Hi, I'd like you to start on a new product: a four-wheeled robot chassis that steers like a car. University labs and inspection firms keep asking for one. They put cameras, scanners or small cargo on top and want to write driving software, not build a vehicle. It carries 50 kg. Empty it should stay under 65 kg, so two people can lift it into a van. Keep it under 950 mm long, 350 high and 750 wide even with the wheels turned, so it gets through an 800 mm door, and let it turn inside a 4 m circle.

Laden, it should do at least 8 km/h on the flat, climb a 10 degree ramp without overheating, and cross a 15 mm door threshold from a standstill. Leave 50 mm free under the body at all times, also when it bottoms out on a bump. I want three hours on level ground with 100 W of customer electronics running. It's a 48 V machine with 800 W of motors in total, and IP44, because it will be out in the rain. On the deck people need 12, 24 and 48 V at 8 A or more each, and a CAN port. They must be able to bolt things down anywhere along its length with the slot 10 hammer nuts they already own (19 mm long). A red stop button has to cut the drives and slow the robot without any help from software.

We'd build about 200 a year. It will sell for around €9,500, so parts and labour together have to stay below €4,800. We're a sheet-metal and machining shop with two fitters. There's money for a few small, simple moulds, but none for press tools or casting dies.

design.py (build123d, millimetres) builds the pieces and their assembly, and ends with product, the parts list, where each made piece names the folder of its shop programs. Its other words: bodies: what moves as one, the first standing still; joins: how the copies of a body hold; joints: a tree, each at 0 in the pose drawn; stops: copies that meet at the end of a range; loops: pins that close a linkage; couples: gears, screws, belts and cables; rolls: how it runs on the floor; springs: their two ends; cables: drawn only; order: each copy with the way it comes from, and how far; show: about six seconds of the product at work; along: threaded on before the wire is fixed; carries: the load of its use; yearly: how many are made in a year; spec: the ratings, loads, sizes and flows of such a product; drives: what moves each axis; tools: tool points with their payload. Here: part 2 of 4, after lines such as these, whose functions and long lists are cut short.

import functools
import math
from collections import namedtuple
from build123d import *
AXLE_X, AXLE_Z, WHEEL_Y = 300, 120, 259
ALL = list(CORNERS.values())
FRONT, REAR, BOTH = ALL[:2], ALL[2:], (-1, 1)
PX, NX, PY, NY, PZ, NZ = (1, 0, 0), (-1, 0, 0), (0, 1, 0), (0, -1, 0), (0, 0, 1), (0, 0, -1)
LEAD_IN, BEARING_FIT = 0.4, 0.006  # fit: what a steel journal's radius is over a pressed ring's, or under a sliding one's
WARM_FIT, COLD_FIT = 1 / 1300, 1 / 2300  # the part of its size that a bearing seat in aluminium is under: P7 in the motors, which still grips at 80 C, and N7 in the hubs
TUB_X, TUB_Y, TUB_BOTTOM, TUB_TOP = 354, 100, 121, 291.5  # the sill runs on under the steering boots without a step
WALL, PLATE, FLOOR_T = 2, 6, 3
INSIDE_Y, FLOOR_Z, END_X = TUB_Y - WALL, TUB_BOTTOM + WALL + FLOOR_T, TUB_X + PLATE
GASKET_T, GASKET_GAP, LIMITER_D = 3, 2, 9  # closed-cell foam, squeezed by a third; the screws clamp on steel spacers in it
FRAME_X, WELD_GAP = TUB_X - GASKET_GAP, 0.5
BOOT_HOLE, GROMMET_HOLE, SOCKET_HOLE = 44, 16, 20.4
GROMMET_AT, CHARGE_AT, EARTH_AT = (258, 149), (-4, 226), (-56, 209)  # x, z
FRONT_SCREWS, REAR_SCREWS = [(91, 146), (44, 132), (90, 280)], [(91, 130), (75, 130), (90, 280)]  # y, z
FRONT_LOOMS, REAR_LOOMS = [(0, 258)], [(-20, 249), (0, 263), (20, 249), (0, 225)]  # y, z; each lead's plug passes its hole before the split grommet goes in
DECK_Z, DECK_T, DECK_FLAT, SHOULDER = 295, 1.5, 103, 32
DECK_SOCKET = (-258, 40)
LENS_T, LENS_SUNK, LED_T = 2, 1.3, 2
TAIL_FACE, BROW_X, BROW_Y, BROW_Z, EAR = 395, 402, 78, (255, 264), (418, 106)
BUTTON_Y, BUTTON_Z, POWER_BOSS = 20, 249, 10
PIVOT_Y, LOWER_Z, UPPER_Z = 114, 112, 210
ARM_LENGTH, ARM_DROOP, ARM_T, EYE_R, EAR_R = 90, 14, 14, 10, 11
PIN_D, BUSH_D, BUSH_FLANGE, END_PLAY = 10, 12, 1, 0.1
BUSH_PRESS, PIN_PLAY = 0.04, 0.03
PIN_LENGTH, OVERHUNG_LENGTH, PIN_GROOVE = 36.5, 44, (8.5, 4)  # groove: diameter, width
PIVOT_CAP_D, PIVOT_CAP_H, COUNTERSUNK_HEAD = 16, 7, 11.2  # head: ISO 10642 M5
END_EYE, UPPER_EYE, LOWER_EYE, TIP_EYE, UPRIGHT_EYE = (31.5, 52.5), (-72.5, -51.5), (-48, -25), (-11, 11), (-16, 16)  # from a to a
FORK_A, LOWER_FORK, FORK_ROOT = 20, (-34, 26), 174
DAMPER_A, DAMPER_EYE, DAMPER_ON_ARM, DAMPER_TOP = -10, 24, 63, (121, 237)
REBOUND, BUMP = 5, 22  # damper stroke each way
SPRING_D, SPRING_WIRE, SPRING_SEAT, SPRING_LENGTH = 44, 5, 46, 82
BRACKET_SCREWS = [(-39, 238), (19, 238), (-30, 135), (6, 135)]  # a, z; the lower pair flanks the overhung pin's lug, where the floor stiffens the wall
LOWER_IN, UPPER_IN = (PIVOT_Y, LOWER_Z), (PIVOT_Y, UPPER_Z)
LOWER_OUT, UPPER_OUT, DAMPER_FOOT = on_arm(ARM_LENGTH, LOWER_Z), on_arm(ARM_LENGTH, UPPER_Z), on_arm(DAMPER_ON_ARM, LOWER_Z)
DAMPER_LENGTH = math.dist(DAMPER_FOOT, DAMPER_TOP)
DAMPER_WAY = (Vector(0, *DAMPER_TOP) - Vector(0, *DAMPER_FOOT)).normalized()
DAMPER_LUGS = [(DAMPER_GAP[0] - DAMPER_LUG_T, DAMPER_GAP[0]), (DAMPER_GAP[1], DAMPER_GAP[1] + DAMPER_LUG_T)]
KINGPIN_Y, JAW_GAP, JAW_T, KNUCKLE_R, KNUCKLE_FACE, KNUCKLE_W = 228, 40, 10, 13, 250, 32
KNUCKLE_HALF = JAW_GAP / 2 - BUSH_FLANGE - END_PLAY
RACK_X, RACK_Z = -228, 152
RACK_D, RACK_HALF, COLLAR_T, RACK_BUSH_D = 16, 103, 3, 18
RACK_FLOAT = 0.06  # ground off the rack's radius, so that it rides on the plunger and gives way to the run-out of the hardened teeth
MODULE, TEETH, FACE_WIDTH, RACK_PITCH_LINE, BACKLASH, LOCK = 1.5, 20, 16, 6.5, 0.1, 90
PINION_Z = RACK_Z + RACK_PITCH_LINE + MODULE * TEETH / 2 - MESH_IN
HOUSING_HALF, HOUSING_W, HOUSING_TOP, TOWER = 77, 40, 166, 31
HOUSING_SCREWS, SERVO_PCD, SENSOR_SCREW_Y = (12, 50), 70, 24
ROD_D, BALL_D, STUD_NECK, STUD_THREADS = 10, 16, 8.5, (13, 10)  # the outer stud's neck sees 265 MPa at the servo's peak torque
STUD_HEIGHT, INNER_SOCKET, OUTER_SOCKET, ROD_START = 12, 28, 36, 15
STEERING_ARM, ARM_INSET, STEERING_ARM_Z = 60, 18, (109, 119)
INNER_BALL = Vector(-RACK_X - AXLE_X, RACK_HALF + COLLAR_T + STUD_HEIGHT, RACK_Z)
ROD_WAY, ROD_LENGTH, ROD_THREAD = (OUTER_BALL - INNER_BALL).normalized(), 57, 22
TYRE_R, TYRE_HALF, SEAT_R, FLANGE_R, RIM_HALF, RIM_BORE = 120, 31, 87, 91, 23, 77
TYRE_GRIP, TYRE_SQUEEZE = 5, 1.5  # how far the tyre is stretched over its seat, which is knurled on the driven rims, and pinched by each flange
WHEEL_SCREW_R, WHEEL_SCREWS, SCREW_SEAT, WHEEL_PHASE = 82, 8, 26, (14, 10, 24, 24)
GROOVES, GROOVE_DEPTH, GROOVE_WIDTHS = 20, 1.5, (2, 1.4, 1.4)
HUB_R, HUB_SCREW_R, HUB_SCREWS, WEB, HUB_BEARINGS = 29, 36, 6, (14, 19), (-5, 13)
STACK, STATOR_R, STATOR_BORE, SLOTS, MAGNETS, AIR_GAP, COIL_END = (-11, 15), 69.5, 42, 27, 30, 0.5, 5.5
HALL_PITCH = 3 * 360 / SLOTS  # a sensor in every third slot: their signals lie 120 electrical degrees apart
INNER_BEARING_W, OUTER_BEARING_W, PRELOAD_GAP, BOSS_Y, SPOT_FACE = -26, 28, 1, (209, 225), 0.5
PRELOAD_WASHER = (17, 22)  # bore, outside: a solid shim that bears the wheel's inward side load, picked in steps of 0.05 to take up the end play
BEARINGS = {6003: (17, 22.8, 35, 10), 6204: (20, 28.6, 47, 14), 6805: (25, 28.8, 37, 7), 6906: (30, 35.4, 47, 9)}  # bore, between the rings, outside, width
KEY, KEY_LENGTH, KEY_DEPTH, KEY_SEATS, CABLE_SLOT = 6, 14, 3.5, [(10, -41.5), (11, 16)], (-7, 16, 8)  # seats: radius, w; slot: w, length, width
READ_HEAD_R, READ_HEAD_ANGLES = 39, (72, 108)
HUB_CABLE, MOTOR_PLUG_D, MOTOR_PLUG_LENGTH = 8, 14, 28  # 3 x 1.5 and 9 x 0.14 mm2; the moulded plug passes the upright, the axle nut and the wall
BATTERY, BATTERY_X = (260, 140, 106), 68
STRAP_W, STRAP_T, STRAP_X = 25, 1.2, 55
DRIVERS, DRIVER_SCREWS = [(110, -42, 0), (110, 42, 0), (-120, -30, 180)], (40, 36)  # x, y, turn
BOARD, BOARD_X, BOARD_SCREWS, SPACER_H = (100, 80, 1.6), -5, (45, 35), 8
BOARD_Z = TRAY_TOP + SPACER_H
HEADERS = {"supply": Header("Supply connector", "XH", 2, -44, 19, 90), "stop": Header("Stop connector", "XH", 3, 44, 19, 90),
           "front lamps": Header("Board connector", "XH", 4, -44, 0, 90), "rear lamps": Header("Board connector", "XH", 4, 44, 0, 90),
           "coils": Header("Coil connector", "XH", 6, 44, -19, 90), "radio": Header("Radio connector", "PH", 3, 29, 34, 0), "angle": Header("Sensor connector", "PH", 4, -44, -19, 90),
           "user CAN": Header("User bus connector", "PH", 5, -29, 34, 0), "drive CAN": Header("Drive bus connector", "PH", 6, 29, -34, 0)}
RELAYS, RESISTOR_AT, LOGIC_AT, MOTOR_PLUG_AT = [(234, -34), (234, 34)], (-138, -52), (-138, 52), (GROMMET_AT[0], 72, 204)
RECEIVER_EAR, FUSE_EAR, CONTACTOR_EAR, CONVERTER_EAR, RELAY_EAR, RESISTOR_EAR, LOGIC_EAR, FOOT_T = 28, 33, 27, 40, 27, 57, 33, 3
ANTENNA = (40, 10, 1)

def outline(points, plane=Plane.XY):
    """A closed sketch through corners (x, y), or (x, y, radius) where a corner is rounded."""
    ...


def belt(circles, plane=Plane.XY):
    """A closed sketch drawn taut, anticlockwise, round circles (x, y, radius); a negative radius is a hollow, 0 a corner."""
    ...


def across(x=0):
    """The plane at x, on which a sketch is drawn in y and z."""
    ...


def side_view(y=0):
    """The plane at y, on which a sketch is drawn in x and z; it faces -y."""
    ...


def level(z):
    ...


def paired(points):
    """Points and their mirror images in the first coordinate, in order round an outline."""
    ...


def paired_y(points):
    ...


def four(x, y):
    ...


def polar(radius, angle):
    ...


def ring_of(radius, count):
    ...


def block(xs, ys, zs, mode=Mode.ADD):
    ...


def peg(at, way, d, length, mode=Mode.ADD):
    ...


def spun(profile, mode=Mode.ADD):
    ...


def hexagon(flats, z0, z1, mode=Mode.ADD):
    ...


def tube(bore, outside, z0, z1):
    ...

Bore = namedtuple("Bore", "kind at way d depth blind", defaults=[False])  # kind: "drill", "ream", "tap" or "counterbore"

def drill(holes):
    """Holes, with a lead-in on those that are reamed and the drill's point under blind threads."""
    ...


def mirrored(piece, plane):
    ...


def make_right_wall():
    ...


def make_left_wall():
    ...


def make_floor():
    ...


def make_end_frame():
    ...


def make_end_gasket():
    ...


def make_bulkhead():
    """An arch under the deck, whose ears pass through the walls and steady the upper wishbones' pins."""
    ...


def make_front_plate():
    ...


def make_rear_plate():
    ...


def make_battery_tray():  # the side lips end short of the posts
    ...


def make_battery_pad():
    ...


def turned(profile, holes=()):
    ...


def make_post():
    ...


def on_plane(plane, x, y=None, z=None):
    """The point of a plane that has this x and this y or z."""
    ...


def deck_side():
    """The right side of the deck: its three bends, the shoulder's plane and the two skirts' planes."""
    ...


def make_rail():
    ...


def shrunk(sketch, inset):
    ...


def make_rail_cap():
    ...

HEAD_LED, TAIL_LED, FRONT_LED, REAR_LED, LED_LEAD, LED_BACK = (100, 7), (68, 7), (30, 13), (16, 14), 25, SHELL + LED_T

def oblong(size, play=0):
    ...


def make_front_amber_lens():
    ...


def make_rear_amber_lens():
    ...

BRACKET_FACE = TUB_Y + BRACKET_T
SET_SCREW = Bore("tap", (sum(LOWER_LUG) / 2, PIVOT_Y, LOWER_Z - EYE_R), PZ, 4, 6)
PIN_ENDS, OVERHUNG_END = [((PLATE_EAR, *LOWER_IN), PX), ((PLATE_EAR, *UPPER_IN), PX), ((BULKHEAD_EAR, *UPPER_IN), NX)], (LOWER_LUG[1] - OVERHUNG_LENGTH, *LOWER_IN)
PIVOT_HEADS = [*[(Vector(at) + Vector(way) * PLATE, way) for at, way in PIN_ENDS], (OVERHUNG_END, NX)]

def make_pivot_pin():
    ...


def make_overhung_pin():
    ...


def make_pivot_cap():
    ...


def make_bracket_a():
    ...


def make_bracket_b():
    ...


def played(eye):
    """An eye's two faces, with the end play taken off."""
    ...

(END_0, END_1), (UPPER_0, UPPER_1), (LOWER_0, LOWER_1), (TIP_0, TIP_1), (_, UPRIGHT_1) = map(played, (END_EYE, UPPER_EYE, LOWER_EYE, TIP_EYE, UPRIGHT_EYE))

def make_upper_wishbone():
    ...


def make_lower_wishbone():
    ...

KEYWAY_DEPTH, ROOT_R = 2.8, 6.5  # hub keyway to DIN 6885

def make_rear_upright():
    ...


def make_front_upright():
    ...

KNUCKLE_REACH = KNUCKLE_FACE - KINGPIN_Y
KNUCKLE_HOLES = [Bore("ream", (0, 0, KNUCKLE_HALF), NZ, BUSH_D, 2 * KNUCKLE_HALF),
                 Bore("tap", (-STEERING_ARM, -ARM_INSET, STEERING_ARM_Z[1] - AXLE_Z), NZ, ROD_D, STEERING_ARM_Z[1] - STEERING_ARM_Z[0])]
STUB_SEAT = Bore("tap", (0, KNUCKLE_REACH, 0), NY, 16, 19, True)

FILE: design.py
def make_left_knuckle():
    body = [(0, 0, KNUCKLE_R), *paired([(KNUCKLE_W / 2 - 2, KNUCKLE_REACH - 2, 2)])]
    with BuildPart() as knuckle:
        extrude(belt(body), KNUCKLE_HALF, both=True)
        extrude(belt([*body, (-STEERING_ARM, -ARM_INSET, ROD_D), (-21, -10, -ROOT_R)], level(STEERING_ARM_Z[0] - AXLE_Z)), STEERING_ARM_Z[1] - STEERING_ARM_Z[0])
        drill([*KNUCKLE_HOLES, STUB_SEAT])
    return knuckle.part


def make_right_knuckle():
    return mirrored(make_left_knuckle(), Plane.YZ)


# Steering gear

SERVO_SCREWS = [(y, PINION_Z + z) for y, z in (polar(SERVO_PCD / 2, 45 + 90 * k) for k in range(4))]
PINION_BORE, PINION_SEAT, PINION_HALF, PINION_SHOULDER, SENSOR_BORE = 14, 37, 16, 9, 33
SERVO_PILOT = (50, 3)  # of a size 60 planetary gearbox
PINION_KEYWAY = (5, 9.3)  # width and height over the axis, DIN 6885
SERVO_HOLES = [Bore("tap", (HOUSING_W / 2, y, z), NX, 5, 8.5, True) for y, z in SERVO_SCREWS]
SENSOR_HOLES = [Bore("tap", (-HOUSING_W / 2, side * SENSOR_SCREW_Y, PINION_Z), PX, 3, 7, True) for side in BOTH]
HOUSING_BASE_HOLES = [*[Bore("tap", (x, y, FLOOR_Z), PZ, 6, 14, True) for x, y in four(*HOUSING_SCREWS)], Bore("tap", (0, 0, FLOOR_Z), PZ, 10, 20)]
RACK_WAY = Bore("ream", (0, HOUSING_HALF, RACK_Z), NY, RACK_BUSH_D, 2 * HOUSING_HALF)


def make_rack_housing():
    with BuildPart() as housing:
        extrude(outline(paired([(HOUSING_HALF, FLOOR_Z, 1), (HOUSING_HALF, HOUSING_TOP, 1), (TOWER, HOUSING_TOP, 9), (TOWER, PINION_Z + TOWER, 5)]), across()), HOUSING_W / 2, both=True)
        seat = HOUSING_W / 2 - SERVO_PILOT[1]
        drill([Bore("ream", (HOUSING_W / 2, 0, PINION_Z), NX, *SERVO_PILOT), Bore("ream", (seat, 0, PINION_Z), NX, PINION_SEAT, seat + PINION_HALF), Bore("drill", (0, 0, PINION_Z), NX, SENSOR_BORE, HOUSING_W / 2)])
        drill([RACK_WAY, *SERVO_HOLES, *SENSOR_HOLES, *HOUSING_BASE_HOLES])
    return housing.part


RACK = [(0, -RACK_HALF), (RACK_D / 2 - 0.8, -RACK_HALF), (RACK_D / 2 - RACK_FLOAT, 0.8 - RACK_HALF), (RACK_D / 2 - RACK_FLOAT, RACK_HALF - 0.8), (RACK_D / 2 - 0.8, RACK_HALF), (0, RACK_HALF)]
RACK_HOLES = [Bore("tap", (0, 0, RACK_HALF), NZ, ROD_D, 13, True), Bore("tap", (0, 0, -RACK_HALF), PZ, ROD_D, 13, True)]
RACK_GAPS = 15


def make_rack():
    half_gap = lambda height: math.pi * MODULE / 4 + BACKLASH / 2 + height * math.tan(math.radians(20))
    with BuildPart() as rack:
        spun(RACK)
        with BuildSketch(side_view()):
            with GridLocations(0, math.pi * MODULE, 1, RACK_GAPS):
                add(outline(paired_y([(RACK_PITCH_LINE + h, half_gap(h)) for h in (-1.25 * MODULE, 1.25 * MODULE)])))
        extrude(amount=RACK_D, both=True, mode=Mode.SUBTRACT)
        drill(RACK_HOLES)
    return rack.part


def pinion_end(journal):
    return [(PINION_BORE / 2, PINION_HALF - LEAD_IN), (PINION_BORE / 2 + LEAD_IN, PINION_HALF), (12, PINION_HALF), (journal, PINION_HALF - 0.5), (journal, PINION_SHOULDER), (13.1, PINION_SHOULDER), (13.1, FACE_WIDTH / 2),
            (MODULE * (TEETH + 2) / 2, FACE_WIDTH / 2)]


# The near bearing is pressed on at the bench; the far journal slides into its bearing and out again, past the rack.
PINION_JOURNALS = [BEARINGS[6805][0] / 2 + end * BEARING_FIT for end in BOTH]
PINION = [*pinion_end(PINION_JOURNALS[1]), *[(r, -w) for r, w in pinion_end(PINION_JOURNALS[0])[::-1]]]


def make_pinion():
    pitch_r, involute = MODULE * TEETH / 2, lambda angle: math.tan(angle) - angle
    base_r, root_r = pitch_r * math.cos(math.radians(20)), pitch_r - 1.25 * MODULE
    half_gap = lambda r: math.degrees(math.pi / 2 / TEETH + BACKLASH / 2 / pitch_r - involute(math.radians(20)) + involute(math.acos(base_r / r)))
    radii = [base_r + (pitch_r + 1.25 * MODULE - base_r) * (k / 5) ** 2 for k in range(6)]
    with BuildSketch() as gap:
        with BuildLine():
            flanks = [Spline(*[polar(r, side * half_gap(r)) for r in radii]) for side in BOTH]
            Polyline(flanks[0] @ 0, polar(root_r, -half_gap(base_r)), polar(root_r, half_gap(base_r)), flanks[1] @ 0)
            Line(flanks[0] @ 1, flanks[1] @ 1)
        make_face()
    with BuildPart() as pinion:
        spun(PINION)
        with BuildSketch():
            with PolarLocations(0, TEETH, start_angle=180 / TEETH):
                add(gap.sketch)
        extrude(amount=FACE_WIDTH / 2, both=True, mode=Mode.SUBTRACT)
        block((0, PINION_KEYWAY[1]), (-PINION_KEYWAY[0] / 2, PINION_KEYWAY[0] / 2), (-PINION_HALF, PINION_HALF), Mode.SUBTRACT)
    return pinion.part


RACK_COLLAR = tube(ROD_D + 0.5, 24, 0, COLLAR_T)
TIE_ROD = [(0, 0), (ROD_D / 2 - 1, 0), (ROD_D / 2, 1), (ROD_D / 2, ROD_LENGTH - 1), (ROD_D / 2 - 1, ROD_LENGTH), (0, ROD_LENGTH)]


def make_rack_collar():
    return turned(RACK_COLLAR)


def make_tie_rod():
    return turned(TIE_ROD)


# Wheels

SPIGOT_R, CARRIER_R, SEAL_R = RIM_BORE - 0.03, STATOR_BORE - 0.04, 20
# Turning outer rings are pressed, standing inner rings slide
COVER_SEAT_R, DISC_SEAT_R, HUB_SEAT_R = [round((1 - fit) * BEARINGS[number][2] / 2, 3) for number, fit in ((6906, WARM_FIT), (6003, WARM_FIT), (6204, COLD_FIT))]
COVER_JOURNAL, DISC_JOURNAL, HUB_JOURNAL = [BEARINGS[number][0] / 2 - BEARING_FIT for number in (6906, 6003, 6204)]
HUB_SHOULDER, HUB_END = [w + BEARINGS[6204][3] for w in HUB_BEARINGS]
CARRIER_HUB, CLIP_GROOVE = (8, 24), (24.1, 25.4)  # groove to DIN 471
DISC = [(0, 41), (22, 41), (23, 40), (23, 33), (68, 33), (FLANGE_R, 27.5), (FLANGE_R, RIM_HALF), (SPIGOT_R, RIM_HALF), (SPIGOT_R, 20.5), (SPIGOT_R - 0.5, 20), (74, 20), (74, 25),
        (68, OUTER_BEARING_W), (18, OUTER_BEARING_W), (DISC_SEAT_R, OUTER_BEARING_W + 0.5), (DISC_SEAT_R, OUTER_BEARING_W + 10), (14, OUTER_BEARING_W + 10), (14, 38.7), (0, 38.7)]
MOTOR_COVER = [(SEAL_R + 0.5, -33), (29, -33), (30, -32), (30, -29), (68, -29), (FLANGE_R, -27.5), (FLANGE_R, -RIM_HALF), (SPIGOT_R, -RIM_HALF), (SPIGOT_R, -20.5), (SPIGOT_R - 0.5, -20), (28, -20),
               (28, -16.5), (25.5, -14), (24, -14), (COVER_SEAT_R, -14.5), (COVER_SEAT_R, INNER_BEARING_W), (SEAL_R, INNER_BEARING_W), (SEAL_R, -32.5)]
RIM_MOUTH = [(SEAT_R, RIM_HALF - 0.5), (SEAT_R - 0.5, RIM_HALF), (RIM_BORE + 0.5, RIM_HALF), (RIM_BORE, RIM_HALF - 0.5)]
REAR_RIM = [*RIM_MOUTH, (RIM_BORE, STACK[0] - 1), (75, STACK[0] - 1), (75, -19), (RIM_BORE, -19), *[(r, -w) for r, w in RIM_MOUTH[::-1]]]
FRONT_RIM = [*RIM_MOUTH, (RIM_BORE, WEB[1]), (HUB_R, WEB[1]), (HUB_R, WEB[0] + 0.5), (HUB_R + 0.5, WEB[0]), (69, WEB[0]), (73, WEB[0] - 4), (73, -26), (74, -27), (FLANGE_R - 1, -27), (FLANGE_R, -26),
             (FLANGE_R, -RIM_HALF), (SEAT_R, -RIM_HALF)]
HUB_FLANGE, HUB_FLANGE_R, LOCK_WASHER = 3, HUB_SCREW_R + 7, 3.4
HUB = [(24, HUB_BEARINGS[0]), (HUB_R - 0.5, HUB_BEARINGS[0]), (HUB_R, HUB_BEARINGS[0] + 0.5), (HUB_R, HUB_FLANGE), (HUB_FLANGE_R - 0.5, HUB_FLANGE), (HUB_FLANGE_R, HUB_FLANGE + 0.5), (HUB_FLANGE_R, WEB[0]),
       (HUB_R - 0.02, WEB[0]), (HUB_R - 0.02, HUB_END - 0.5), (HUB_R - 0.5, HUB_END), (24, HUB_END), (HUB_SEAT_R, HUB_END - 0.5), (HUB_SEAT_R, HUB_BEARINGS[1]), (20.5, HUB_BEARINGS[1]),
       (20.5, HUB_SHOULDER), (HUB_SEAT_R, HUB_SHOULDER), (HUB_SEAT_R, HUB_BEARINGS[0] + 0.5)]
HUB_SPACER = tube(20.25, 27, HUB_SHOULDER, HUB_BEARINGS[1])
HUB_WASHER, HUB_WASHER_T = (13, 26), 3.2  # solid and hardened, as it spans from the nut to the bearing's inner ring; the nut takes 25 N m and thread-locker
STUB_COLLAR, STUB_FLATS, STUB_THREADS = (KNUCKLE_FACE - WHEEL_Y, HUB_BEARINGS[0]), 24, {16: (-25.5, -11.5), 12: (37.5, 29)}
STUB_AXLE = [(0, STUB_THREADS[16][0]), (7, STUB_THREADS[16][0]), (8, STUB_THREADS[16][0] + 1), (8, STUB_THREADS[16][1]), (6.9, STUB_THREADS[16][1]), (6.9, STUB_COLLAR[0]), (14, STUB_COLLAR[0]),
             (14, STUB_COLLAR[1]), (HUB_JOURNAL, STUB_COLLAR[1]), (HUB_JOURNAL, HUB_END - 1.5), (9.5, HUB_END - 1), (4.8, HUB_END - 1), (4.8, STUB_THREADS[12][1]), (6, STUB_THREADS[12][1]),
             (6, STUB_THREADS[12][0] - 1.2), (4.8, STUB_THREADS[12][0]), (0, STUB_THREADS[12][0])]
AXLE_NUT, AXLE_THREAD, AXLE_BORE, AXLE_FLARE = 18, (-63, -51.5), (10, 0), 8  # bore: diameter and the w of its end
AXLE_SHOULDER, AXLE_COLLAR, AXLE_STEP = BOSS_Y[1] - WHEEL_Y, INNER_BEARING_W + BEARINGS[6906][3], OUTER_BEARING_W - PRELOAD_GAP
MOTOR_AXLE = [(7, AXLE_THREAD[0]), (AXLE_NUT / 2 - 1, AXLE_THREAD[0]), (AXLE_NUT / 2, AXLE_THREAD[0] + 1), (AXLE_NUT / 2, AXLE_THREAD[1]), (7.9, AXLE_THREAD[1]), (7.9, -49), (9.6, -49), (9.99, -48.6),
              (9.99, AXLE_SHOULDER), (14.6, AXLE_SHOULDER), (COVER_JOURNAL, AXLE_SHOULDER + 1), (COVER_JOURNAL, AXLE_COLLAR), (17, AXLE_COLLAR), (17, CARRIER_HUB[0]),
              (11.02, CARRIER_HUB[0]), (11.02, CLIP_GROOVE[0]), (10.5, CLIP_GROOVE[0]), (10.5, CLIP_GROOVE[1]), (11.02, CLIP_GROOVE[1]), (11.02, AXLE_STEP - 0.5), (10.7, AXLE_STEP),
              (DISC_JOURNAL, AXLE_STEP), (DISC_JOURNAL, 37), (8, 37.5), (0, 37.5), (0, AXLE_BORE[1] + 0.3 * AXLE_BORE[0]), (AXLE_BORE[0] / 2, AXLE_BORE[1]),
              (AXLE_BORE[0] / 2, AXLE_THREAD[0] + AXLE_FLARE)]
STATOR_CARRIER = [(36, STACK[0] + 1), (37, STACK[0]), (STATOR_BORE - 0.5, STACK[0]), (CARRIER_R, STACK[0] + 1), (CARRIER_R, STACK[1]), (45, STACK[1]), (45, 17), (19, 17), (19, 23.5), (18.5, CARRIER_HUB[1]), (11, CARRIER_HUB[1]),
                  (11, 8.5), (11.5, CARRIER_HUB[0]), (36, CARRIER_HUB[0])]


def wheel_holes(kind, w, way, d, depth, blind=False):
    return [Bore(kind, (x, y, w), way, d, depth, blind) for x, y in ring_of(WHEEL_SCREW_R, WHEEL_SCREWS)]


DISC_HOLES = wheel_holes("counterbore", SCREW_SEAT + 5, NZ, 9, 5) + wheel_holes("drill", SCREW_SEAT, NZ, 4.5, SCREW_SEAT - RIM_HALF)
COVER_HOLES = wheel_holes("counterbore", -SCREW_SEAT - 3, PZ, 9, 3) + wheel_holes("drill", -SCREW_SEAT, PZ, 4.5, SCREW_SEAT - RIM_HALF)
REAR_RIM_HOLES = wheel_holes("tap", RIM_HALF, NZ, 4, 11, True) + wheel_holes("tap", -RIM_HALF, PZ, 4, 11, True)
FRONT_RIM_HOLES = [*wheel_holes("tap", RIM_HALF, NZ, 4, 11, True), *wheel_holes("tap", -27, PZ, 4, 8, True),
                   *[Bore("drill", (x, y, WEB[1]), NZ, 6.6, WEB[1] - WEB[0]) for x, y in ring_of(HUB_SCREW_R, HUB_SCREWS)]]
HUB_HOLES = [Bore("tap", (x, y, WEB[0]), NZ, 6, WEB[0] - HUB_FLANGE) for x, y in ring_of(HUB_SCREW_R, HUB_SCREWS)]
CARRIER_HOLES = [*[Bore("tap", (*polar(READ_HEAD_R, angle), STACK[0]), PZ, 3, 7, True) for angle in READ_HEAD_ANGLES], *[Bore("drill", (x, y, CARRIER_HUB[0]), PZ, 12, 9) for x, y in ring_of(27.5, 6)]]


def make_wheel_disc():
    return turned(DISC, DISC_HOLES)


def make_motor_cover():
    return turned(MOTOR_COVER, COVER_HOLES)


def make_rear_rim():
    return turned(REAR_RIM, REAR_RIM_HOLES)


def make_front_rim():
    return turned(FRONT_RIM, FRONT_RIM_HOLES)


def make_hub():
    return turned(HUB, HUB_HOLES)


def make_hub_spacer():
    return turned(HUB_SPACER)


def make_stator_carrier():
    with BuildPart() as carrier:
        spun(STATOR_CARRIER)
        drill(CARRIER_HOLES)
        block((0, KEY_SEATS[1][0] + KEYWAY_DEPTH), (-KEY / 2, KEY / 2), (0, OUTER_BEARING_W), Mode.SUBTRACT)
    return carrier.part


def make_stub_axle():
    with BuildPart() as axle:
        spun(STUB_AXLE)
        for side in BOTH:
            block((-10, 10), (side * STUB_FLATS / 2, side * STUB_FLATS), STUB_COLLAR, Mode.SUBTRACT)
    return axle.part


def make_motor_axle():
    with BuildPart() as axle:
        spun(MOTOR_AXLE)
        for floor, w, length, width in [*[(r - KEY_DEPTH, w, KEY_LENGTH, KEY) for r, w in KEY_SEATS], (1, *CABLE_SLOT)]:
            with BuildSketch(across(floor)):
                with Locations((0, w)):
                    SlotOverall(length, width, rotation=90)
            extrude(amount=20, mode=Mode.SUBTRACT)
    return axle.part


# Bought parts

def make_tyre():
    strokes = [[(-18, 119.8, 4), (0, 115.5, 17), (15, 105.5, 27.3)], [(0, 115.5, 17), (-1.5, 113.5, 19.7), (-4.5, 110.3, 23.4)],
               [(1, 108.5, 25), (3, 107.5, 26), (5, 107, 26.3)]]  # angle, radius, w along each groove of one pitch
    crown_r, band = 32, 1
    crown = lambda angle: Vector(TYRE_R - crown_r, band) + Vector(*polar(crown_r, angle))
    plane = Plane((128, 0, 28), x_dir=PY, z_dir=(1, 0, 0.7))
    with BuildPart() as groove:
        with BuildSketch(plane):
            for stroke, width in zip(strokes, GROOVE_WIDTHS):
                line = Edge.make_three_point_arc(*[tuple(plane.to_local_coords(Vector(*polar(r, angle), w)))[:2] for angle, r, w in stroke])
                with BuildLine():
                    flanks = [ThreePointArc(*[line @ t + (line % t).cross(Vector(PZ)) * (side * width / 2) for t in (0, 0.5, 1)]) for side in BOTH]
                    for end in (0, 1):
                        Line(flanks[0] @ end, flanks[1] @ end)
                make_face()
        extrude(amount=28, both=True)
        with Locations(Pos(0, 0, band) * Rot(0, 0, 180)):
            Torus(TYRE_R - crown_r, crown_r + 1, mode=Mode.INTERSECT)
            Torus(TYRE_R - crown_r, crown_r - GROOVE_DEPTH, mode=Mode.SUBTRACT)
    with BuildPart() as half:
        with BuildSketch(Plane.XZ):
            with BuildLine():
                ThreePointArc(crown(0), crown(31), crown(62))
                Polyline(crown(62), (101, TYRE_HALF), (98, TYRE_HALF), (97, TYRE_HALF - 1), (FLANGE_R + 0.6, 27.5), (FLANGE_R + 0.6, RIM_HALF + TYRE_SQUEEZE),
                         (SEAT_R - TYRE_GRIP, RIM_HALF + TYRE_SQUEEZE), (SEAT_R - TYRE_GRIP, 0), (TYRE_R - 0.2, 0), crown(0))
            make_face()
        revolve(axis=Axis.Z)
        with PolarLocations(0, GROOVES, start_angle=90 / GROOVES):
            add(groove.part, mode=Mode.SUBTRACT)
    with BuildPart() as tyre:
        add([half.part, half.part.mirror(Plane.XY).rotate(Axis.Z, 180 / GROOVES)])
    return tyre.part


def make_stator_core():
    with BuildPart() as core:
        with BuildSketch(level(STACK[0])):
            Circle(STATOR_R)
            Circle(STATOR_BORE, mode=Mode.SUBTRACT)
            with PolarLocations(0, SLOTS):
                add(outline(paired_y([(48, 2.6), (66.5, 4.75), (67.5, 1.6), (71, 1.6)])), mode=Mode.SUBTRACT)
        extrude(amount=STACK[1] - STACK[0])
    return core.part


def make_stator_winding():
    length = STACK[1] - STACK[0]
    with BuildPart() as coil:
        with BuildSketch(across(50)):
            with Locations((0, sum(STACK) / 2)):
                RectangleRounded(11, length + 2 * COIL_END, 4)
                Rectangle(6.1, length, mode=Mode.SUBTRACT)
        extrude(amount=15)
    with BuildPart() as winding:
        spun(tube(96, 103, STACK[0] - 4.5, STACK[0] - 1))
        with PolarLocations(0, SLOTS, start_angle=180 / SLOTS):
            add(coil.part)
    return winding.part


def sector(r0, r1, angles, z):
    with BuildSketch(level(z)) as sketch:
        with BuildLine():
            arcs = [CenterArc((0, 0), r, angles[0], angles[1] - angles[0]) for r in (r0, r1)]
            for end in (0, 1):
                Line(arcs[0] @ end, arcs[1] @ end)
        make_face()
    return sketch.sketch


def make_hall_board():
    with BuildPart() as board:
        extrude(sector(50, 69, (-HALL_PITCH - 7, HALL_PITCH + 7), STACK[0] - COIL_END), 1.6, dir=NZ)
        with Locations((0, 0, STACK[0] - COIL_END)), PolarLocations(68, 3, -HALL_PITCH, 3 * HALL_PITCH):
            Box(1.6, 3, 10, align=(Align.CENTER, Align.CENTER, Align.MIN))
    return board.part


def make_magnet_ring():
    with BuildPart() as ring:
        with BuildSketch(level(STACK[0] - 1)):
            Circle(RIM_BORE - 0.03)
            Circle(STATOR_R + AIR_GAP, mode=Mode.SUBTRACT)
            with PolarLocations(STATOR_R + AIR_GAP, MAGNETS):
                Rectangle(6, 1.5, mode=Mode.SUBTRACT)
        extrude(amount=STACK[1] - STACK[0] + 2)
    return ring.part


def make_read_head():
    with BuildPart() as head:
        extrude(sector(35, 43, (READ_HEAD_ANGLES[0] - 7, READ_HEAD_ANGLES[1] + 7), STACK[0]), FOOT_T, dir=NZ)
        extrude(sector(32.6, 43, (READ_HEAD_ANGLES[0] + 8, READ_HEAD_ANGLES[1] - 8), STACK[0]), 7.5, dir=NZ)
        drill(Bore("drill", (*polar(READ_HEAD_R, angle), STACK[0]), NZ, 3.4, FOOT_T) for angle in READ_HEAD_ANGLES)
    return head.part


def make_circlip():
    with BuildPart() as clip:
        extrude(sector(10.5, 13.3, (15, 345), 0), 1.2, dir=PZ)
    return clip.part


def make_wave_washer(bore, outside, gap):
    """Three waves of 0.3 strip, a tenth higher on each side than the gap that they spring open."""
    height = lambda angle: (gap - 0.3 + (gap - 0.1) * math.cos(math.radians(3 * angle))) / 2
    with BuildPart() as washer:
        with BuildLine():
            rims = [Spline(*[(*polar(d / 2, angle), height(angle)) for angle in range(0, 360, 10)], periodic=True) for d in (bore, outside)]
        add(Solid.extrude(Face.make_surface_from_curves(*rims), (0, 0, 0.3)))
    return washer.part


def make_key():
    with BuildPart() as key:
        with BuildSketch(across()):
            SlotOverall(KEY_LENGTH, KEY, rotation=90)
        extrude(amount=KEY)
    return key.part


def damper_eye(z):
    peg((END_PLAY - DAMPER_EYE / 2, 0, z), PX, 2 * EYE_R, DAMPER_EYE - 2 * END_PLAY)
    peg((-DAMPER_EYE / 2, 0, z), PX, 8.1, DAMPER_EYE, Mode.SUBTRACT)


PISTON = (72, 80)


def make_damper_body():
    with BuildPart() as body:
        spun([(0, 6), (7, 6), (7, 14), (10, 20), (10, 36), (13, 36), (13, SPRING_SEAT - 6), (22, SPRING_SEAT - 6), (23, SPRING_SEAT - 5), (23, SPRING_SEAT), (16, SPRING_SEAT), (16, SPRING_SEAT + 3),
              (12, SPRING_SEAT + 3), (12, 90), (10, 92), (4.03, 92), (4.03, PISTON[1] + REBOUND), (9, PISTON[1] + REBOUND), (9, PISTON[0] - BUMP), (0, PISTON[0] - BUMP)])
        damper_eye(0)
    return body.part


def make_damper_rod():
    seat = SPRING_SEAT + SPRING_LENGTH
    with BuildPart() as rod:
        spun([(0, PISTON[0]), (8.97, PISTON[0]), (8.97, PISTON[1]), (4, PISTON[1]), (4, seat - 13), (8, seat - 13), (11, seat - 3), (16, seat - 3), (16, seat), (22, seat), (22, seat + 2), (18, seat + 4),
              (8, seat + 5), (8, DAMPER_LENGTH - 5), (0, DAMPER_LENGTH - 5)])
        damper_eye(DAMPER_LENGTH)
    return rod.part


def make_spring():
    radius, closed, active = (SPRING_D - SPRING_WIRE) / 2, SPRING_WIRE + 0.3, 4
    open_pitch = (SPRING_LENGTH - 1 - 1.5 * closed) / active
    height = lambda turns: 0.5 + closed * turns + (open_pitch - closed) * min(max(turns - 0.75, 0), active)
    with BuildPart() as spring:
        with BuildLine():
            path = Spline(*[(*polar(radius, 30 * k), height(k / 12)) for k in range(round(12 * (active + 1.5)) + 1)])
        with BuildSketch(Plane(path @ 0, z_dir=path % 0)):
            Circle(SPRING_WIRE / 2)
        sweep(path=path)
        block((-30, 30), (-30, 30), (0, SPRING_LENGTH), Mode.INTERSECT)
    return spring.part


def make_ball_stud(thread):
    with BuildPart() as stud:
        Sphere(BALL_D / 2)
        peg((0, 0, 0), NZ, STUD_NECK, STUD_HEIGHT)
        hexagon(14, -STUD_HEIGHT, 3.5 - STUD_HEIGHT)
        peg((0, 0, -STUD_HEIGHT), NZ, ROD_D, thread)
    return stud.part


def make_ball_socket(way, length):
    """The socket of a ball joint, open toward -z, with its tapped shank along way."""
    with BuildPart() as socket:
        spun([(0, -3.7), (10.2, -3.7), (11.5, -1), (11.5, 7), (9, 10.5), (0, 10.5)])
        peg((0, 0, 0), way, 15, length)
        with BuildSketch(Plane(Vector(way) * length, z_dir=way)):
            RegularPolygon(8, 6, major_radius=False)
        extrude(amount=-8)
        Sphere(BALL_D / 2 + 0.03, mode=Mode.SUBTRACT)
        spun([(0, 0), (6.4, -3.7), (10.2, -3.7), (20, -8.6), (0, -8.6)], Mode.SUBTRACT)
        peg(Vector(way) * (length - SOCKET_THREAD), way, ROD_D, SOCKET_THREAD, Mode.SUBTRACT)
    return socket.part


BOOT_RIBS, BOOT_PITCH, BOOT_NECK = (27, 27, 27, 26.5, 25.5, 23, 19), 7.5, (37, 43)  # neck: where it grips, along the tie rod

def make_left_boot():
    """A bellows with a groove that sits in the wall; its folds follow the tie rod down."""
    start, neck = Vector(INNER_BALL.X, TUB_Y, RACK_Z), [INNER_BALL + ROD_WAY * s for s in BOOT_NECK]
    drift = neck[0] - start
    fold_at = lambda y, r: (start + Vector(0, y, 0) + Vector(drift.X, 0, drift.Z) * (max(y - 3, 0) / drift.Y), PY, r)
    folds = [fold_at(3 + BOOT_PITCH * (k + half / 2), r - 5.5 * half) for k, r in enumerate(BOOT_RIBS) for half in (0, 1)]
    with BuildPart() as boot:
        peg(start, NY, BOOT_HOLE + 1, WALL)
        peg(start - Vector(0, WALL, 0), NY, BOOT_HOLE + 3, 2)
        for rings, mode in (([fold_at(0, BOOT_RIBS[0]), *folds, *[(at, ROD_WAY, ROD_D / 2 + 2) for at in neck]], Mode.ADD),
                            ([fold_at(-5, BOOT_HOLE / 2 - 2), fold_at(1.5, BOOT_HOLE / 2 - 2), *[(at, way, r - 2) for at, way, r in folds], *[(at, ROD_WAY, ROD_D / 2 - 0.3) for at in neck]], Mode.SUBTRACT)):
            for at, way, r in rings:
                with BuildSketch(Plane(at, x_dir=Vector(way).cross(Vector(PZ)), z_dir=way)):
                    Circle(r)
            loft(ruled=True, mode=mode)
    return boot.part


def make_right_boot():
    return mirrored(make_left_boot(), Plane.YZ)


SERVO_FLANGE, SERVO_LENGTH = 9, 136


def make_servo_case():
    with BuildPart() as case:
        with BuildSketch():
            RectangleRounded(60, 60, 5)
            with PolarLocations(SERVO_PCD / 2, 4, 45):
                Circle(5.5 / 2, mode=Mode.SUBTRACT)
        extrude(amount=SERVO_FLANGE)
        peg((0, 0, 0), PZ, 58, 56)
        spun(tube(20, SERVO_PILOT[0] - 0.04, -SERVO_PILOT[1], 0))
        with BuildSketch(level(56)):
            RectangleRounded(42, 42, 5)
        extrude(amount=SERVO_LENGTH - 56)
        block((21, 33), (-9, 9), (SERVO_LENGTH - 30, SERVO_LENGTH - 6))
        peg((0, 0, 0), PZ, 17.06, 20, Mode.SUBTRACT)
    return case.part


def make_servo_shaft():
    with BuildPart() as shaft:
        spun([(0, -35), (6.5, -35), (6.99, -34.5), (6.99, -3.5), (8.5, -3.5), (8.5, 20), (0, 20)])
        block((0, 9), (-PINION_KEYWAY[0] / 2, PINION_KEYWAY[0] / 2), (-32, -7))
    return shaft.part


def eared_base(ear, width, hole):
    with BuildSketch() as base:
        RectangleRounded(2 * ear + 10, width, 4)
        with Locations((-ear, 0), (ear, 0)):
            Circle(hole / 2, mode=Mode.SUBTRACT)
    extrude(base.sketch, FOOT_T)


def make_angle_sensor():
    with BuildPart() as sensor:
        eared_base(SENSOR_SCREW_Y, 12, 3.4)
        peg((0, 0, 0), PZ, 38, 11)
        peg((0, 0, 0), NZ, SENSOR_BORE - 0.2, 1)
    return sensor.part


def make_plunger():
    height = RACK_Z - RACK_D / 2 + RACK_FLOAT - FLOOR_Z
    with BuildPart() as plunger:
        spun([(0, 0.5), (5, 0.5), (5, height - 3), (3, height - 3), (3, height + 0.02), (0, height + 0.02)])
        hexagon(5, 0, 4, Mode.SUBTRACT)
    return plunger.part


BATTERY_PLUGS = {"main": (-8, 68, 12), "charge": (10, 84, 6), "wake": (-8, 95, 4)}  # y, height, half width


def make_battery():
    with BuildPart() as battery:
        with BuildSketch():
            RectangleRounded(*BATTERY[:2], 6)
        extrude(amount=BATTERY[2])
        chamfer(battery.edges().group_by(Axis.Z)[-1], 2)
        for y, z, half in BATTERY_PLUGS.values():
            block((BATTERY[0] / 2, BATTERY[0] / 2 + 10), (y - half, y + half), (z - 6, z + 6))
    return battery.part


def make_battery_strap():
    """An endless sling round the battery; its slack lies beside the pack and pulls up into a handle."""
    y, top = BATTERY[1] / 2 + STRAP_T, BATTERY[2] + STRAP_T
    loop = outline(paired([(y, -STRAP_T), (y, top - 30, 10), (y + 13, top, 4)]), across())
    with BuildPart() as strap:
        extrude(loop, STRAP_W / 2, both=True)
        extrude(shrunk(loop, STRAP_T), STRAP_W / 2, both=True, mode=Mode.SUBTRACT)
    return strap.part


DRIVER_PLUGS = {"power": (58, -23, 10), "resistor": (58, -8, 10), "motor": (58, 8, 10), "feedback": (58, 23, 10), "CAN in": (-40, -14, 26), "CAN out": (-40, 14, 26)}


def make_driver():
    with BuildPart() as driver:
        with BuildSketch():
            RectangleRounded(100, 80, 3)
            with Locations(*four(*DRIVER_SCREWS)):
                Circle(3.4 / 2, mode=Mode.SUBTRACT)
        extrude(amount=FOOT_T)
        block((-50, 50), (-31, 31), (0, 22))
        with Locations((8, 0, 24)), GridLocations(0, 7, 1, 9):
            Box(76, 2, 4)
        for x, y, z in DRIVER_PLUGS.values():
            block((x - 8, x), (y - 6.5, y + 6.5), (z - 6, z + 6)) if x > 0 else block((x - 3, x + 3), (y - 6, y + 6), (z - 4, z))
    return driver.part


CONVERTER_H, FUSE_H, CONTACTOR_H, RELAY_H, RESISTOR_H, LOGIC_H = 32, 34, 54, 46, 24, 22


def make_converter():
    with BuildPart() as converter:
        eared_base(CONVERTER_EAR, 40, 4.5)
        block((-34, 34), (-31, 31), (0, CONVERTER_H - 7))
        with Locations((0, 0, CONVERTER_H - 4)), GridLocations(6, 0, 8, 1):
            Box(2, 62, 6)
        for end in BOTH:
            block((end * 25, end * 33), (-16, 16), (0, CONVERTER_H))
    return converter.part


def make_fuse_block():
    with BuildPart() as fuses:
        eared_base(FUSE_EAR, 30, 4.5)
        block((-27, 27), (-36, 36), (0, FUSE_H - 6))
        with Locations((0, 0, FUSE_H - 3)):
            with GridLocations(0, 9.5, 1, 7):
                Box(18, 5, 6)
            with GridLocations(40, 18, 2, 4):
                Cylinder(5, 6)
    return fuses.part


def make_contactor():
    with BuildPart() as contactor:
        eared_base(CONTACTOR_EAR, 16, 4.5)
        peg((0, 0, 0), PZ, 42, CONTACTOR_H - 6)
        for xs, half in (((-18, -8), 10), ((3, 15), 14)):  # line and load terminals, two poles each
            block(xs, (-half, half), (0, CONTACTOR_H))
    return contactor.part


def make_receiver():
    with BuildPart() as receiver:
        eared_base(RECEIVER_EAR, 12, 3.4)
        block((-22, 22), (-13, 13), (0, 15))
    return receiver.part


def make_brake_relay():
    with BuildPart() as relay:
        eared_base(RELAY_EAR, 16, 4.5)
        block((-21, 21), (-18, 18), (0, RELAY_H - 6))
        for side in BOTH:
            block((-17, 17), (side * 4, side * 12), (0, RELAY_H))
    return relay.part


def make_brake_resistor():
    with BuildPart() as resistor:
        eared_base(RESISTOR_EAR, 40, 4.5)
        block((-50, 50), (-19, 19), (0, RESISTOR_H - 4))
        with Locations((7, 0, RESISTOR_H - 2)), GridLocations(0, 6, 1, 7):
            Box(86, 2, 4)
        block((-50, -40), (-8, 8), (0, RESISTOR_H))
    return resistor.part


def make_logic_converter():
    with BuildPart() as converter:
        eared_base(LOGIC_EAR, 20, 4.5)
        block((-26, 26), (-18, 18), (0, LOGIC_H - 4))
        for end in BOTH:
            block((end * 16, end * 24), (-8, 8), (0, LOGIC_H))
    return converter.part


def make_motor_plug():
    """Either half of a hub motor's in-line connector, from the face where they meet."""
    r = MOTOR_PLUG_D / 2
    return turned([(0, 0), (r - 0.5, 0), (r, 0.5), (r, 18), (r - 1.5, MOTOR_PLUG_LENGTH), (0, MOTOR_PLUG_LENGTH)])


def make_plug_clip():
    reach = INSIDE_Y - MOTOR_PLUG_AT[1]
    with BuildPart() as clip:
        extrude(sector(MOTOR_PLUG_D / 2 - 0.03, MOTOR_PLUG_D / 2 + 1.5, (-40, 220), -5), 10, dir=PZ)
        block((-2, 2), (MOTOR_PLUG_D / 2 + 0.5, reach), (-5, 5))
        block((-12, 12), (reach - 2, reach), (-12, 12))
    return clip.part


def make_antenna():
    with BuildPart() as antenna:
        extrude(outline(oblong(ANTENNA)), ANTENNA[2])
    return antenna.part


def make_control_board():
    with BuildPart() as board:
        with BuildSketch():
            Rectangle(*BOARD[:2])
            with Locations(*four(*BOARD_SCREWS)):
                Circle(3.2 / 2, mode=Mode.SUBTRACT)
        extrude(amount=BOARD[2])
    return board.part


HEADER_H, HEADER_SIZES = 9, {"XH": (2.5, 5.8), "PH": (2, 4.5)}  # pitch, width


def make_header(name):
    pitch, width = HEADER_SIZES[HEADERS[name].series]
    half = (HEADERS[name].ways + 1) * pitch / 2
    with BuildPart() as header:
        block((-half, half), (-width / 2, width / 2), (0, HEADER_H - 2))
        block((0.8 - half, half - 0.8), (0.8 - width / 2, width / 2 - 0.8), (0, HEADER_H))
    return header.part


SOCKET_BACK, SOCKET_NECK, COUPLING, OUTLET_PLUG = 14, (10.5, 9), (14, 6), 16  # neck: radius, height; coupling: thread, depth
SOCKET_CODES = {"charge": (2, 0), "outlet": (6, 120), "CAN": (4, 240)}  # poles and the angle of the keyway: no plug fits another's socket


def make_panel_socket(use):
    (poles, keyway), (r, top) = SOCKET_CODES[use], SOCKET_NECK
    with BuildPart() as socket:
        spun([(0, -SOCKET_BACK), (10, -SOCKET_BACK), (10, 0.8), (12.8, 0.8), (12.8, 0), (13.5, 0), (13.5, 3.5), (r, 3.5), (r, top), (0, top)])
        spun(tube(15, 18, 2, top), Mode.SUBTRACT)
        peg((*polar(7.5, keyway), top), NZ, 3, top - 2, Mode.SUBTRACT)
        drill(Bore("drill", (x, y, top), NZ, 2, top - 2) for x, y in ring_of(4, poles))
        if use == "outlet":
            peg((0, 0, -SOCKET_BACK), PZ, COUPLING[0], COUPLING[1] + 2, Mode.SUBTRACT)
    return socket.part


def make_socket_cap():
    """A rubber dust cap with its strap and pull tab."""
    r, top = SOCKET_NECK
    with BuildPart() as cap:
        spun([(0, top), (r - 0.3, top), (r - 0.3, 4), (13, 4), (13, top + 2, 1), (0, top + 2)])
        extrude(outline([(13.6, 0), (17, 0, 1.5), (17, top, 3), (12, top), (12, top - 1.5), (15.5, top - 1.5, 1.5), (15.5, 1.5), (13.6, 1.5)], side_view()), 3, both=True)
        extrude(outline(paired_y([(-11, 5), (-17, 2.5, 2)]), level(top - 1)), 1.5)
    return cap.part


def make_outlet_plug():
    d, depth = COUPLING
    return turned([(0, -OUTLET_PLUG), (8.5, -OUTLET_PLUG), (9.5, -8), (9.5, 0), (d / 2, 0), (d / 2, depth - 0.5), (d / 2 - 0.5, depth), (0, depth)])


def make_led(size):
    with BuildPart() as led:
        extrude(outline(oblong(size)), LED_T)
    return led.part


CLINCH, CLINCH_SHANK = {4: (5.4, 7.9, 2), 5: (6.4, 8.7, 2), 6: (8.7, 11, 4)}, 0.9  # shank, body, height
BLIND_CLINCH = {5: (6, 11.2, 7.1), 6: (7.8, 14.3, 7.8)}  # closed, so that no water follows a screw into the tub: barrel, length, thread depth
CAP_HEAD, BUTTON_HEAD = {3: (5.5, 2.5), 4: (7, 3), 5: (8.5, 4), 8: (13, 6)}, {4: (7.6, 2.5), 5: (9.5, 3), 6: (10.5, 4)}  # head, key
PIN_THREAD, SOCKET_THREAD = 13, 17
SEAL_T, SEAL_SET = 1.25, 1


@functools.cache
def cap_screw(d, length):
    head, key = CAP_HEAD[d]
    with BuildPart() as screw:
        spun([(0, -length), (d / 2 - 0.5, -length), (d / 2, 0.5 - length), (d / 2, 0), (head / 2, 0), (head / 2, 0.9 * d), (0.45 * head, d), (0, d)])
        hexagon(key, 0.45 * d, d, Mode.SUBTRACT)
    return screw.part


@functools.cache
def button_screw(d, length):
    head, key = BUTTON_HEAD[d]
    with BuildPart() as screw:
        spun([(0, -length), (d / 2 - 0.5, -length), (d / 2, 0.5 - length), (d / 2, 0), (head / 2, 0), (head / 2, 0.08 * d), (0.45 * head, 0.22 * d), (0.6 * key, 0.55 * d), (0, 0.55 * d)])
        hexagon(key, 0.2 * d, d, Mode.SUBTRACT)
    return screw.part


def make_pivot_screw():
    """ISO 10642, M5 x 20."""
    with BuildPart() as screw:
        spun([(0, -20), (2, -20), (2.5, -19.5), (2.5, 2.5 - COUNTERSUNK_HEAD / 2), (COUNTERSUNK_HEAD / 2, 0), (0, 0)])
        hexagon(3, -2.2, 0, Mode.SUBTRACT)
    return screw.part


def make_set_screw():
    """ISO 4026, M4 x 6."""
    with BuildPart() as screw:
        spun([(0, -6), (1.5, -6), (2, -5.5), (2, 0), (0, 0)])
        hexagon(2, -2.5, 0, Mode.SUBTRACT)
    return screw.part


@functools.cache
def shoulder_screw(length):
    """ISO 7379, 10 mm with an M8 thread."""
    r = (PIN_D - PIN_PLAY) / 2
    with BuildPart() as screw:
        spun([(0, -length - PIN_THREAD), (3.4, -length - PIN_THREAD), (4, 0.6 - length - PIN_THREAD), (4, -length), (r - 0.3, -length), (r, 0.3 - length), (r, 0), (8, 0), (8, 6.3), (7.3, 7), (0, 7)])
        hexagon(5, 3, 7, Mode.SUBTRACT)
    return screw.part


@functools.cache
def nut(d, flats, height, insert=0):
    with BuildPart() as piece:
        hexagon(flats, 0, height)
        spun([(d / 2, 0), (0.49 * flats, 0), (0.6 * flats, 0.08 * flats), (0.6 * flats, height - 0.08 * flats), (0.49 * flats, height), (d / 2, height)], Mode.INTERSECT)
        if insert:
            spun([(d / 2, height), (0.47 * flats, height), (0.4 * flats, height + insert), (d / 2, height + insert)])
    return piece.part


@functools.cache
def clinch_nut(d):
    shank, body, height = CLINCH[d]
    back = [(d / 2, height)]
    if d in BLIND_CLINCH:
        barrel, length, depth = BLIND_CLINCH[d]
        back = [(barrel / 2, height), *[(r, z - CLINCH_SHANK) for r, z in [(barrel / 2, length), (0, length), (0, depth + 0.3 * d), (d / 2, depth)]]]
    return turned([(d / 2, -CLINCH_SHANK), (shank / 2, -CLINCH_SHANK), (shank / 2, 0), (body / 2, 0), (body / 2, height), *back])


@functools.cache
def ring(bore, outside, z0, z1):
    return turned(tube(bore, outside, z0, z1))


def inner_ring(number):
    return ring(*BEARINGS[number][:2], 0, BEARINGS[number][3])


def outer_ring(number):
    return ring(*BEARINGS[number][1:3], 0, BEARINGS[number][3])


def flanged_bush(bore, outside, flange, length):
    return turned([(bore / 2, BUSH_FLANGE - length), (outside / 2 - 0.3, BUSH_FLANGE - length), (outside / 2, BUSH_FLANGE + 0.6 - length), (outside / 2, 0), (flange / 2, 0), (flange / 2, BUSH_FLANGE),
                   (bore / 2, BUSH_FLANGE)])


# Places

def point(corner, a, y, z):
    return Vector(corner[0] * (AXLE_X + a), corner[1] * y, z)


def toward(corner, way):
    a, y, z = way
    return Vector(corner[0] * a, corner[1] * y, z)


def facing(at, way, x_dir=None):
    return Plane(at, x_dir=x_dir, z_dir=way).location


def spot(corner, at, way, x_dir=None):
    """A place in a corner's own coordinates, with the piece's z along way."""
    return facing(point(corner, *at), toward(corner, way), x_dir and toward(corner, x_dir))


def standing(corner, y=0, z=0):
    """For a piece that is drawn in its corner's coordinates, or as their mirror image."""
    return facing(point(corner, 0, y, z), PZ, (corner[1], 0, 0))


def arm_place(corner, z):
    along = toward(corner, (0, *polar(1, -ARM_DROOP)))
    return facing(point(corner, 0, PIVOT_Y, z), toward(corner, PX).cross(along), toward(corner, PX))


def bushes(corner, eye, pivot):
    return [spot(corner, (a, *pivot), way) for a, way in zip(played(eye), (NX, PX))]


def damper_place(corner):
    return spot(corner, (DAMPER_A, *DAMPER_FOOT), DAMPER_WAY, PX)


def axle_place(corner, w=0):
    return spot(corner, (0, WHEEL_Y + w, AXLE_Z), PY, PZ)


def wheel_place(corner):
    return axle_place(corner) * Rot(0, 0, WHEEL_PHASE[ALL.index(corner)])


def lens_place(plane):
    return facing(plane.origin + plane.z_dir * (LENS_T / 2 - LENS_SUNK), plane.x_dir.cross(Vector(PZ)), plane.x_dir)


def wing_spot(side, x, z, lift, way):
    skirt = deck_side()[2][1]
    at = on_plane(skirt, x, z=z) + skirt.z_dir * lift
    return facing((at.X, side * at.Y, z), toward((1, side), skirt.z_dir * way))


def pinion_place(x):
    return facing((RACK_X + x, 0, PINION_Z), PX, PZ)


def header_place(name):
    header = HEADERS[name]
    return Pos(BOARD_X + header.x, header.y, BOARD_Z + BOARD[2]) * Rot(0, 0, header.turn)


def motor_plug_place(side, way):
    x, y, z = MOTOR_PLUG_AT
    return facing((x, side * y, z), way, (side, 0, 0))


if __name__ == "__main__":
    end_frame, bulkhead, pad, post, rail, rail_cap = make_end_frame(), make_bulkhead(), make_battery_pad(), make_post(), make_rail(), make_rail_cap()
    bracket_a, bracket_b, upper_wishbone, lower_wishbone = make_bracket_a(), make_bracket_b(), make_upper_wishbone(), make_lower_wishbone()
    front_upright, rear_upright, damper_body, damper_rod, spring = make_front_upright(), make_rear_upright(), make_damper_body(), make_damper_rod(), make_spring()
    tyre, disc, front_rim, rear_rim, cover, hub, spacer = make_tyre(), make_wheel_disc(), make_front_rim(), make_rear_rim(), make_motor_cover(), make_hub(), make_hub_spacer()
    stub_axle, motor_axle, carrier, key, core, winding = make_stub_axle(), make_motor_axle(), make_stator_carrier(), make_key(), make_stator_core(), make_stator_winding()
    hall_board, magnet_ring, read_head, collar, tie_rod = make_hall_board(), make_magnet_ring(), make_read_head(), make_rack_collar(), make_tie_rod()
    inner_stud, outer_stud, inner_socket, outer_socket = *map(make_ball_stud, STUD_THREADS), make_ball_socket(PZ, INNER_SOCKET), make_ball_socket(PX, OUTER_SOCKET)
    pivot_pin, overhung_pin, pivot_cap, pivot_screw, set_screw = make_pivot_pin(), make_overhung_pin(), make_pivot_cap(), make_pivot_screw(), make_set_screw()
    driver, converter, relay, motor_plug, plug_clip, strap = make_driver(), make_converter(), make_brake_relay(), make_motor_plug(), make_plug_clip(), make_battery_strap()
    socket_cap, front_led, rear_led = make_socket_cap(), make_led(FRONT_LED), make_led(REAR_LED)
    front_amber, rear_amber, preload_washer = make_front_amber_lens(), make_rear_amber_lens(), ring(*PRELOAD_WASHER, 0, PRELOAD_GAP)
    bush, rack_bush, locknut = flanged_bush(PIN_D + 0.03, BUSH_D + BUSH_PRESS, 18, 9), flanged_bush(RACK_D + 0.02, RACK_BUSH_D + BUSH_PRESS, 24, 17), nut(8, 13, 6.8, 2.4)
    # The grommets' bores are as their cables stretch them
    grommet = turned([(HUB_CABLE / 2, -4), (9.5, -4), (9.5, -WALL), (GROMMET_HOLE / 2 + 0.7, -WALL), (GROMMET_HOLE / 2 + 0.7, 0), (11, 0), (11, 2.5, 1.5), (7, 2.5, 1), (6, 1), (HUB_CABLE / 2, 1)])
    plate_grommet = turned([(1.6, -PLATE - 2), (7.5, -PLATE - 2), (9.5, -PLATE), (GROMMET_HOLE / 2 + 0.7, -PLATE), (GROMMET_HOLE / 2 + 0.7, 0), (10.5, 0), (10, 1.5), (1.6, 1.5)])
    end_gasket, ends = make_end_gasket(), [Rot(0, 0, 180), Location()]
    stop_place, power_place = facing((TAIL_FACE, BUTTON_Y, BUTTON_Z), PX), facing((TAIL_FACE + POWER_BOSS, -BUTTON_Y, BUTTON_Z), PX)
    limiter, floor_stud, circlip = ring(5.3, LIMITER_D, 0, GASKET_GAP), turned([(0, 0), (2, 0), (2, 11.5), (1.5, 12), (0, 12)]), make_circlip()
    socket_places = [facing((CHARGE_AT[0], TUB_Y, CHARGE_AT[1]), PY, NX), *[Pos(x, y, DECK_Z) for x, y in paired_y([DECK_SOCKET])]]
    rod_up = ROD_WAY.cross(Vector(PZ)).cross(ROD_WAY)
    assembly = Compound(children=[
        Location() * make_floor(),  # Floor-1
        Location() * make_left_wall(),  # Left wall-1
        Location() * make_right_wall(),  # Right wall-1
        *[place * end_frame for place in ends],  # End frame
        *[place * bulkhead for place in ends],  # Bulkhead
        Pos(BATTERY_X, 0, FLOOR_Z) * make_battery_tray(),  # Battery tray-1
        *[place * end_gasket for place in ends],  # End gasket
        *[facing((end * FRAME_X, y, z), (end, 0, 0)) * limiter for end, screws in zip(BOTH, (FRONT_SCREWS, REAR_SCREWS)) for y, z in paired(screws)],  # Plate spacer
        *[facing((end * END_X, y, z), (end, 0, 0)) * plate_grommet for end, looms in zip(BOTH, (FRONT_LOOMS, REAR_LOOMS)) for y, z in looms],  # Plate grommet
        ends[0] * make_front_plate(),  # Front plate-1
        ends[1] * make_rear_plate(),  # Rear plate-1
        *[facing((end * END_X, y, z), (end, 0, 0)) * button_screw(5, 16) for end, screws in zip(BOTH, (FRONT_SCREWS, REAR_SCREWS)) for y, z in paired(screws)],  # Plate screw
        *[facing((GROMMET_AT[0], side * TUB_Y, GROMMET_AT[1]), (0, side, 0)) * grommet for side in BOTH],  # Grommet
        facing((EARTH_AT[0], TUB_Y, EARTH_AT[1]), PY) * ring(5, 9, 0, SEAL_T),  # Bonding seal-1
        facing((EARTH_AT[0], TUB_Y + SEAL_SET, EARTH_AT[1]), PY) * button_screw(5, 10),  # Bonding screw-1
        facing((EARTH_AT[0], INSIDE_Y, EARTH_AT[1]), NY) * nut(5, 8, 4.7, 1.5),  # Bonding nut-1
        *[standing(c) * bracket_a for c in ALL if c[0] == c[1]],  # Bracket A
        *[standing(c) * bracket_b for c in ALL if c[0] != c[1]],  # Bracket B
        *[spot(c, (a, BRACKET_FACE, z), PY) * button_screw(6, 14) for c in ALL for a, z in BRACKET_SCREWS],  # Bracket screw
        *[spot(c, (a, INSIDE_Y, z), NY) * clinch_nut(6) for c in ALL for a, z in BRACKET_SCREWS],  # Bracket nut
        *[arm_place(c, LOWER_Z) * lower_wishbone for c in ALL],  # Lower wishbone
        *[arm_place(c, UPPER_Z) * upper_wishbone for c in ALL],  # Upper wishbone
        *[place * bush for c in ALL for eye in (LOWER_EYE, END_EYE) for place in bushes(c, eye, LOWER_IN)],  # Lower bush
        *[place * bush for c in ALL for eye, pivot in ((UPPER_EYE, UPPER_IN), (END_EYE, UPPER_IN), (TIP_EYE, UPPER_OUT)) for place in bushes(c, eye, pivot)],  # Upper bush
        *[place * bush for c in ALL for place in bushes(c, UPRIGHT_EYE, LOWER_OUT)],  # Upright bush
        *[spot(c, at, way) * pivot_pin for c in ALL for at, way in PIN_ENDS],  # Pivot pin
        *[spot(c, OVERHUNG_END, NX) * overhung_pin for c in ALL],  # Overhung pin
        *[spot(c, (*SET_SCREW.at[:2], LOWER_Z - PIN_GROOVE[0] / 2 - SET_SCREW.depth), NZ) * set_screw for c in ALL],  # Set screw
        *[spot(c, at, way) * pivot_cap for c in ALL for at, way in PIVOT_HEADS],  # Pivot cap
        *[spot(c, at, way) * Pos(0, 0, PIVOT_CAP_H) * pivot_screw for c in ALL for at, way in PIVOT_HEADS],  # Pivot screw
        *[spot(c, (LOWER_FORK[1], *LOWER_OUT), PX) * shoulder_screw(60) for c in ALL],  # Lower hinge screw
        *[spot(c, (LOWER_FORK[0], *LOWER_OUT), NX) * locknut for c in ALL],  # Lower hinge nut
        *[spot(c, (FORK_A, *UPPER_OUT), PX) * shoulder_screw(40) for c in ALL],  # Upper hinge screw
        *[spot(c, (-FORK_A, *UPPER_OUT), NX) * locknut for c in ALL],  # Upper hinge nut
        *[damper_place(c) * damper_body for c in ALL],  # Damper body
        *[damper_place(c) * damper_rod for c in ALL],  # Damper rod
        *[damper_place(c) * Pos(0, 0, SPRING_SEAT) * spring for c in ALL],  # Spring
        *[spot(c, (DAMPER_LUGS[0][0], *DAMPER_TOP), NX) * cap_screw(8, 50) for c in ALL],  # Damper top screw
        *[spot(c, (DAMPER_LUGS[1][1], *DAMPER_TOP), PX) * locknut for c in ALL],  # Damper top nut
        *[spot(c, (LOWER_0, *DAMPER_FOOT), NX) * cap_screw(8, 90) for c in ALL],  # Damper foot screw
        *[spot(c, (LOWER_FORK[1], *DAMPER_FOOT), PX) * locknut for c in ALL],  # Damper foot nut
        *[standing(c) * front_upright for c in FRONT],  # Front upright
        *[standing(c) * rear_upright for c in REAR],  # Rear upright
        standing(FRONT[0], KINGPIN_Y, AXLE_Z) * make_left_knuckle(),  # Left knuckle-1
        standing(FRONT[1], KINGPIN_Y, AXLE_Z) * make_right_knuckle(),  # Right knuckle-1
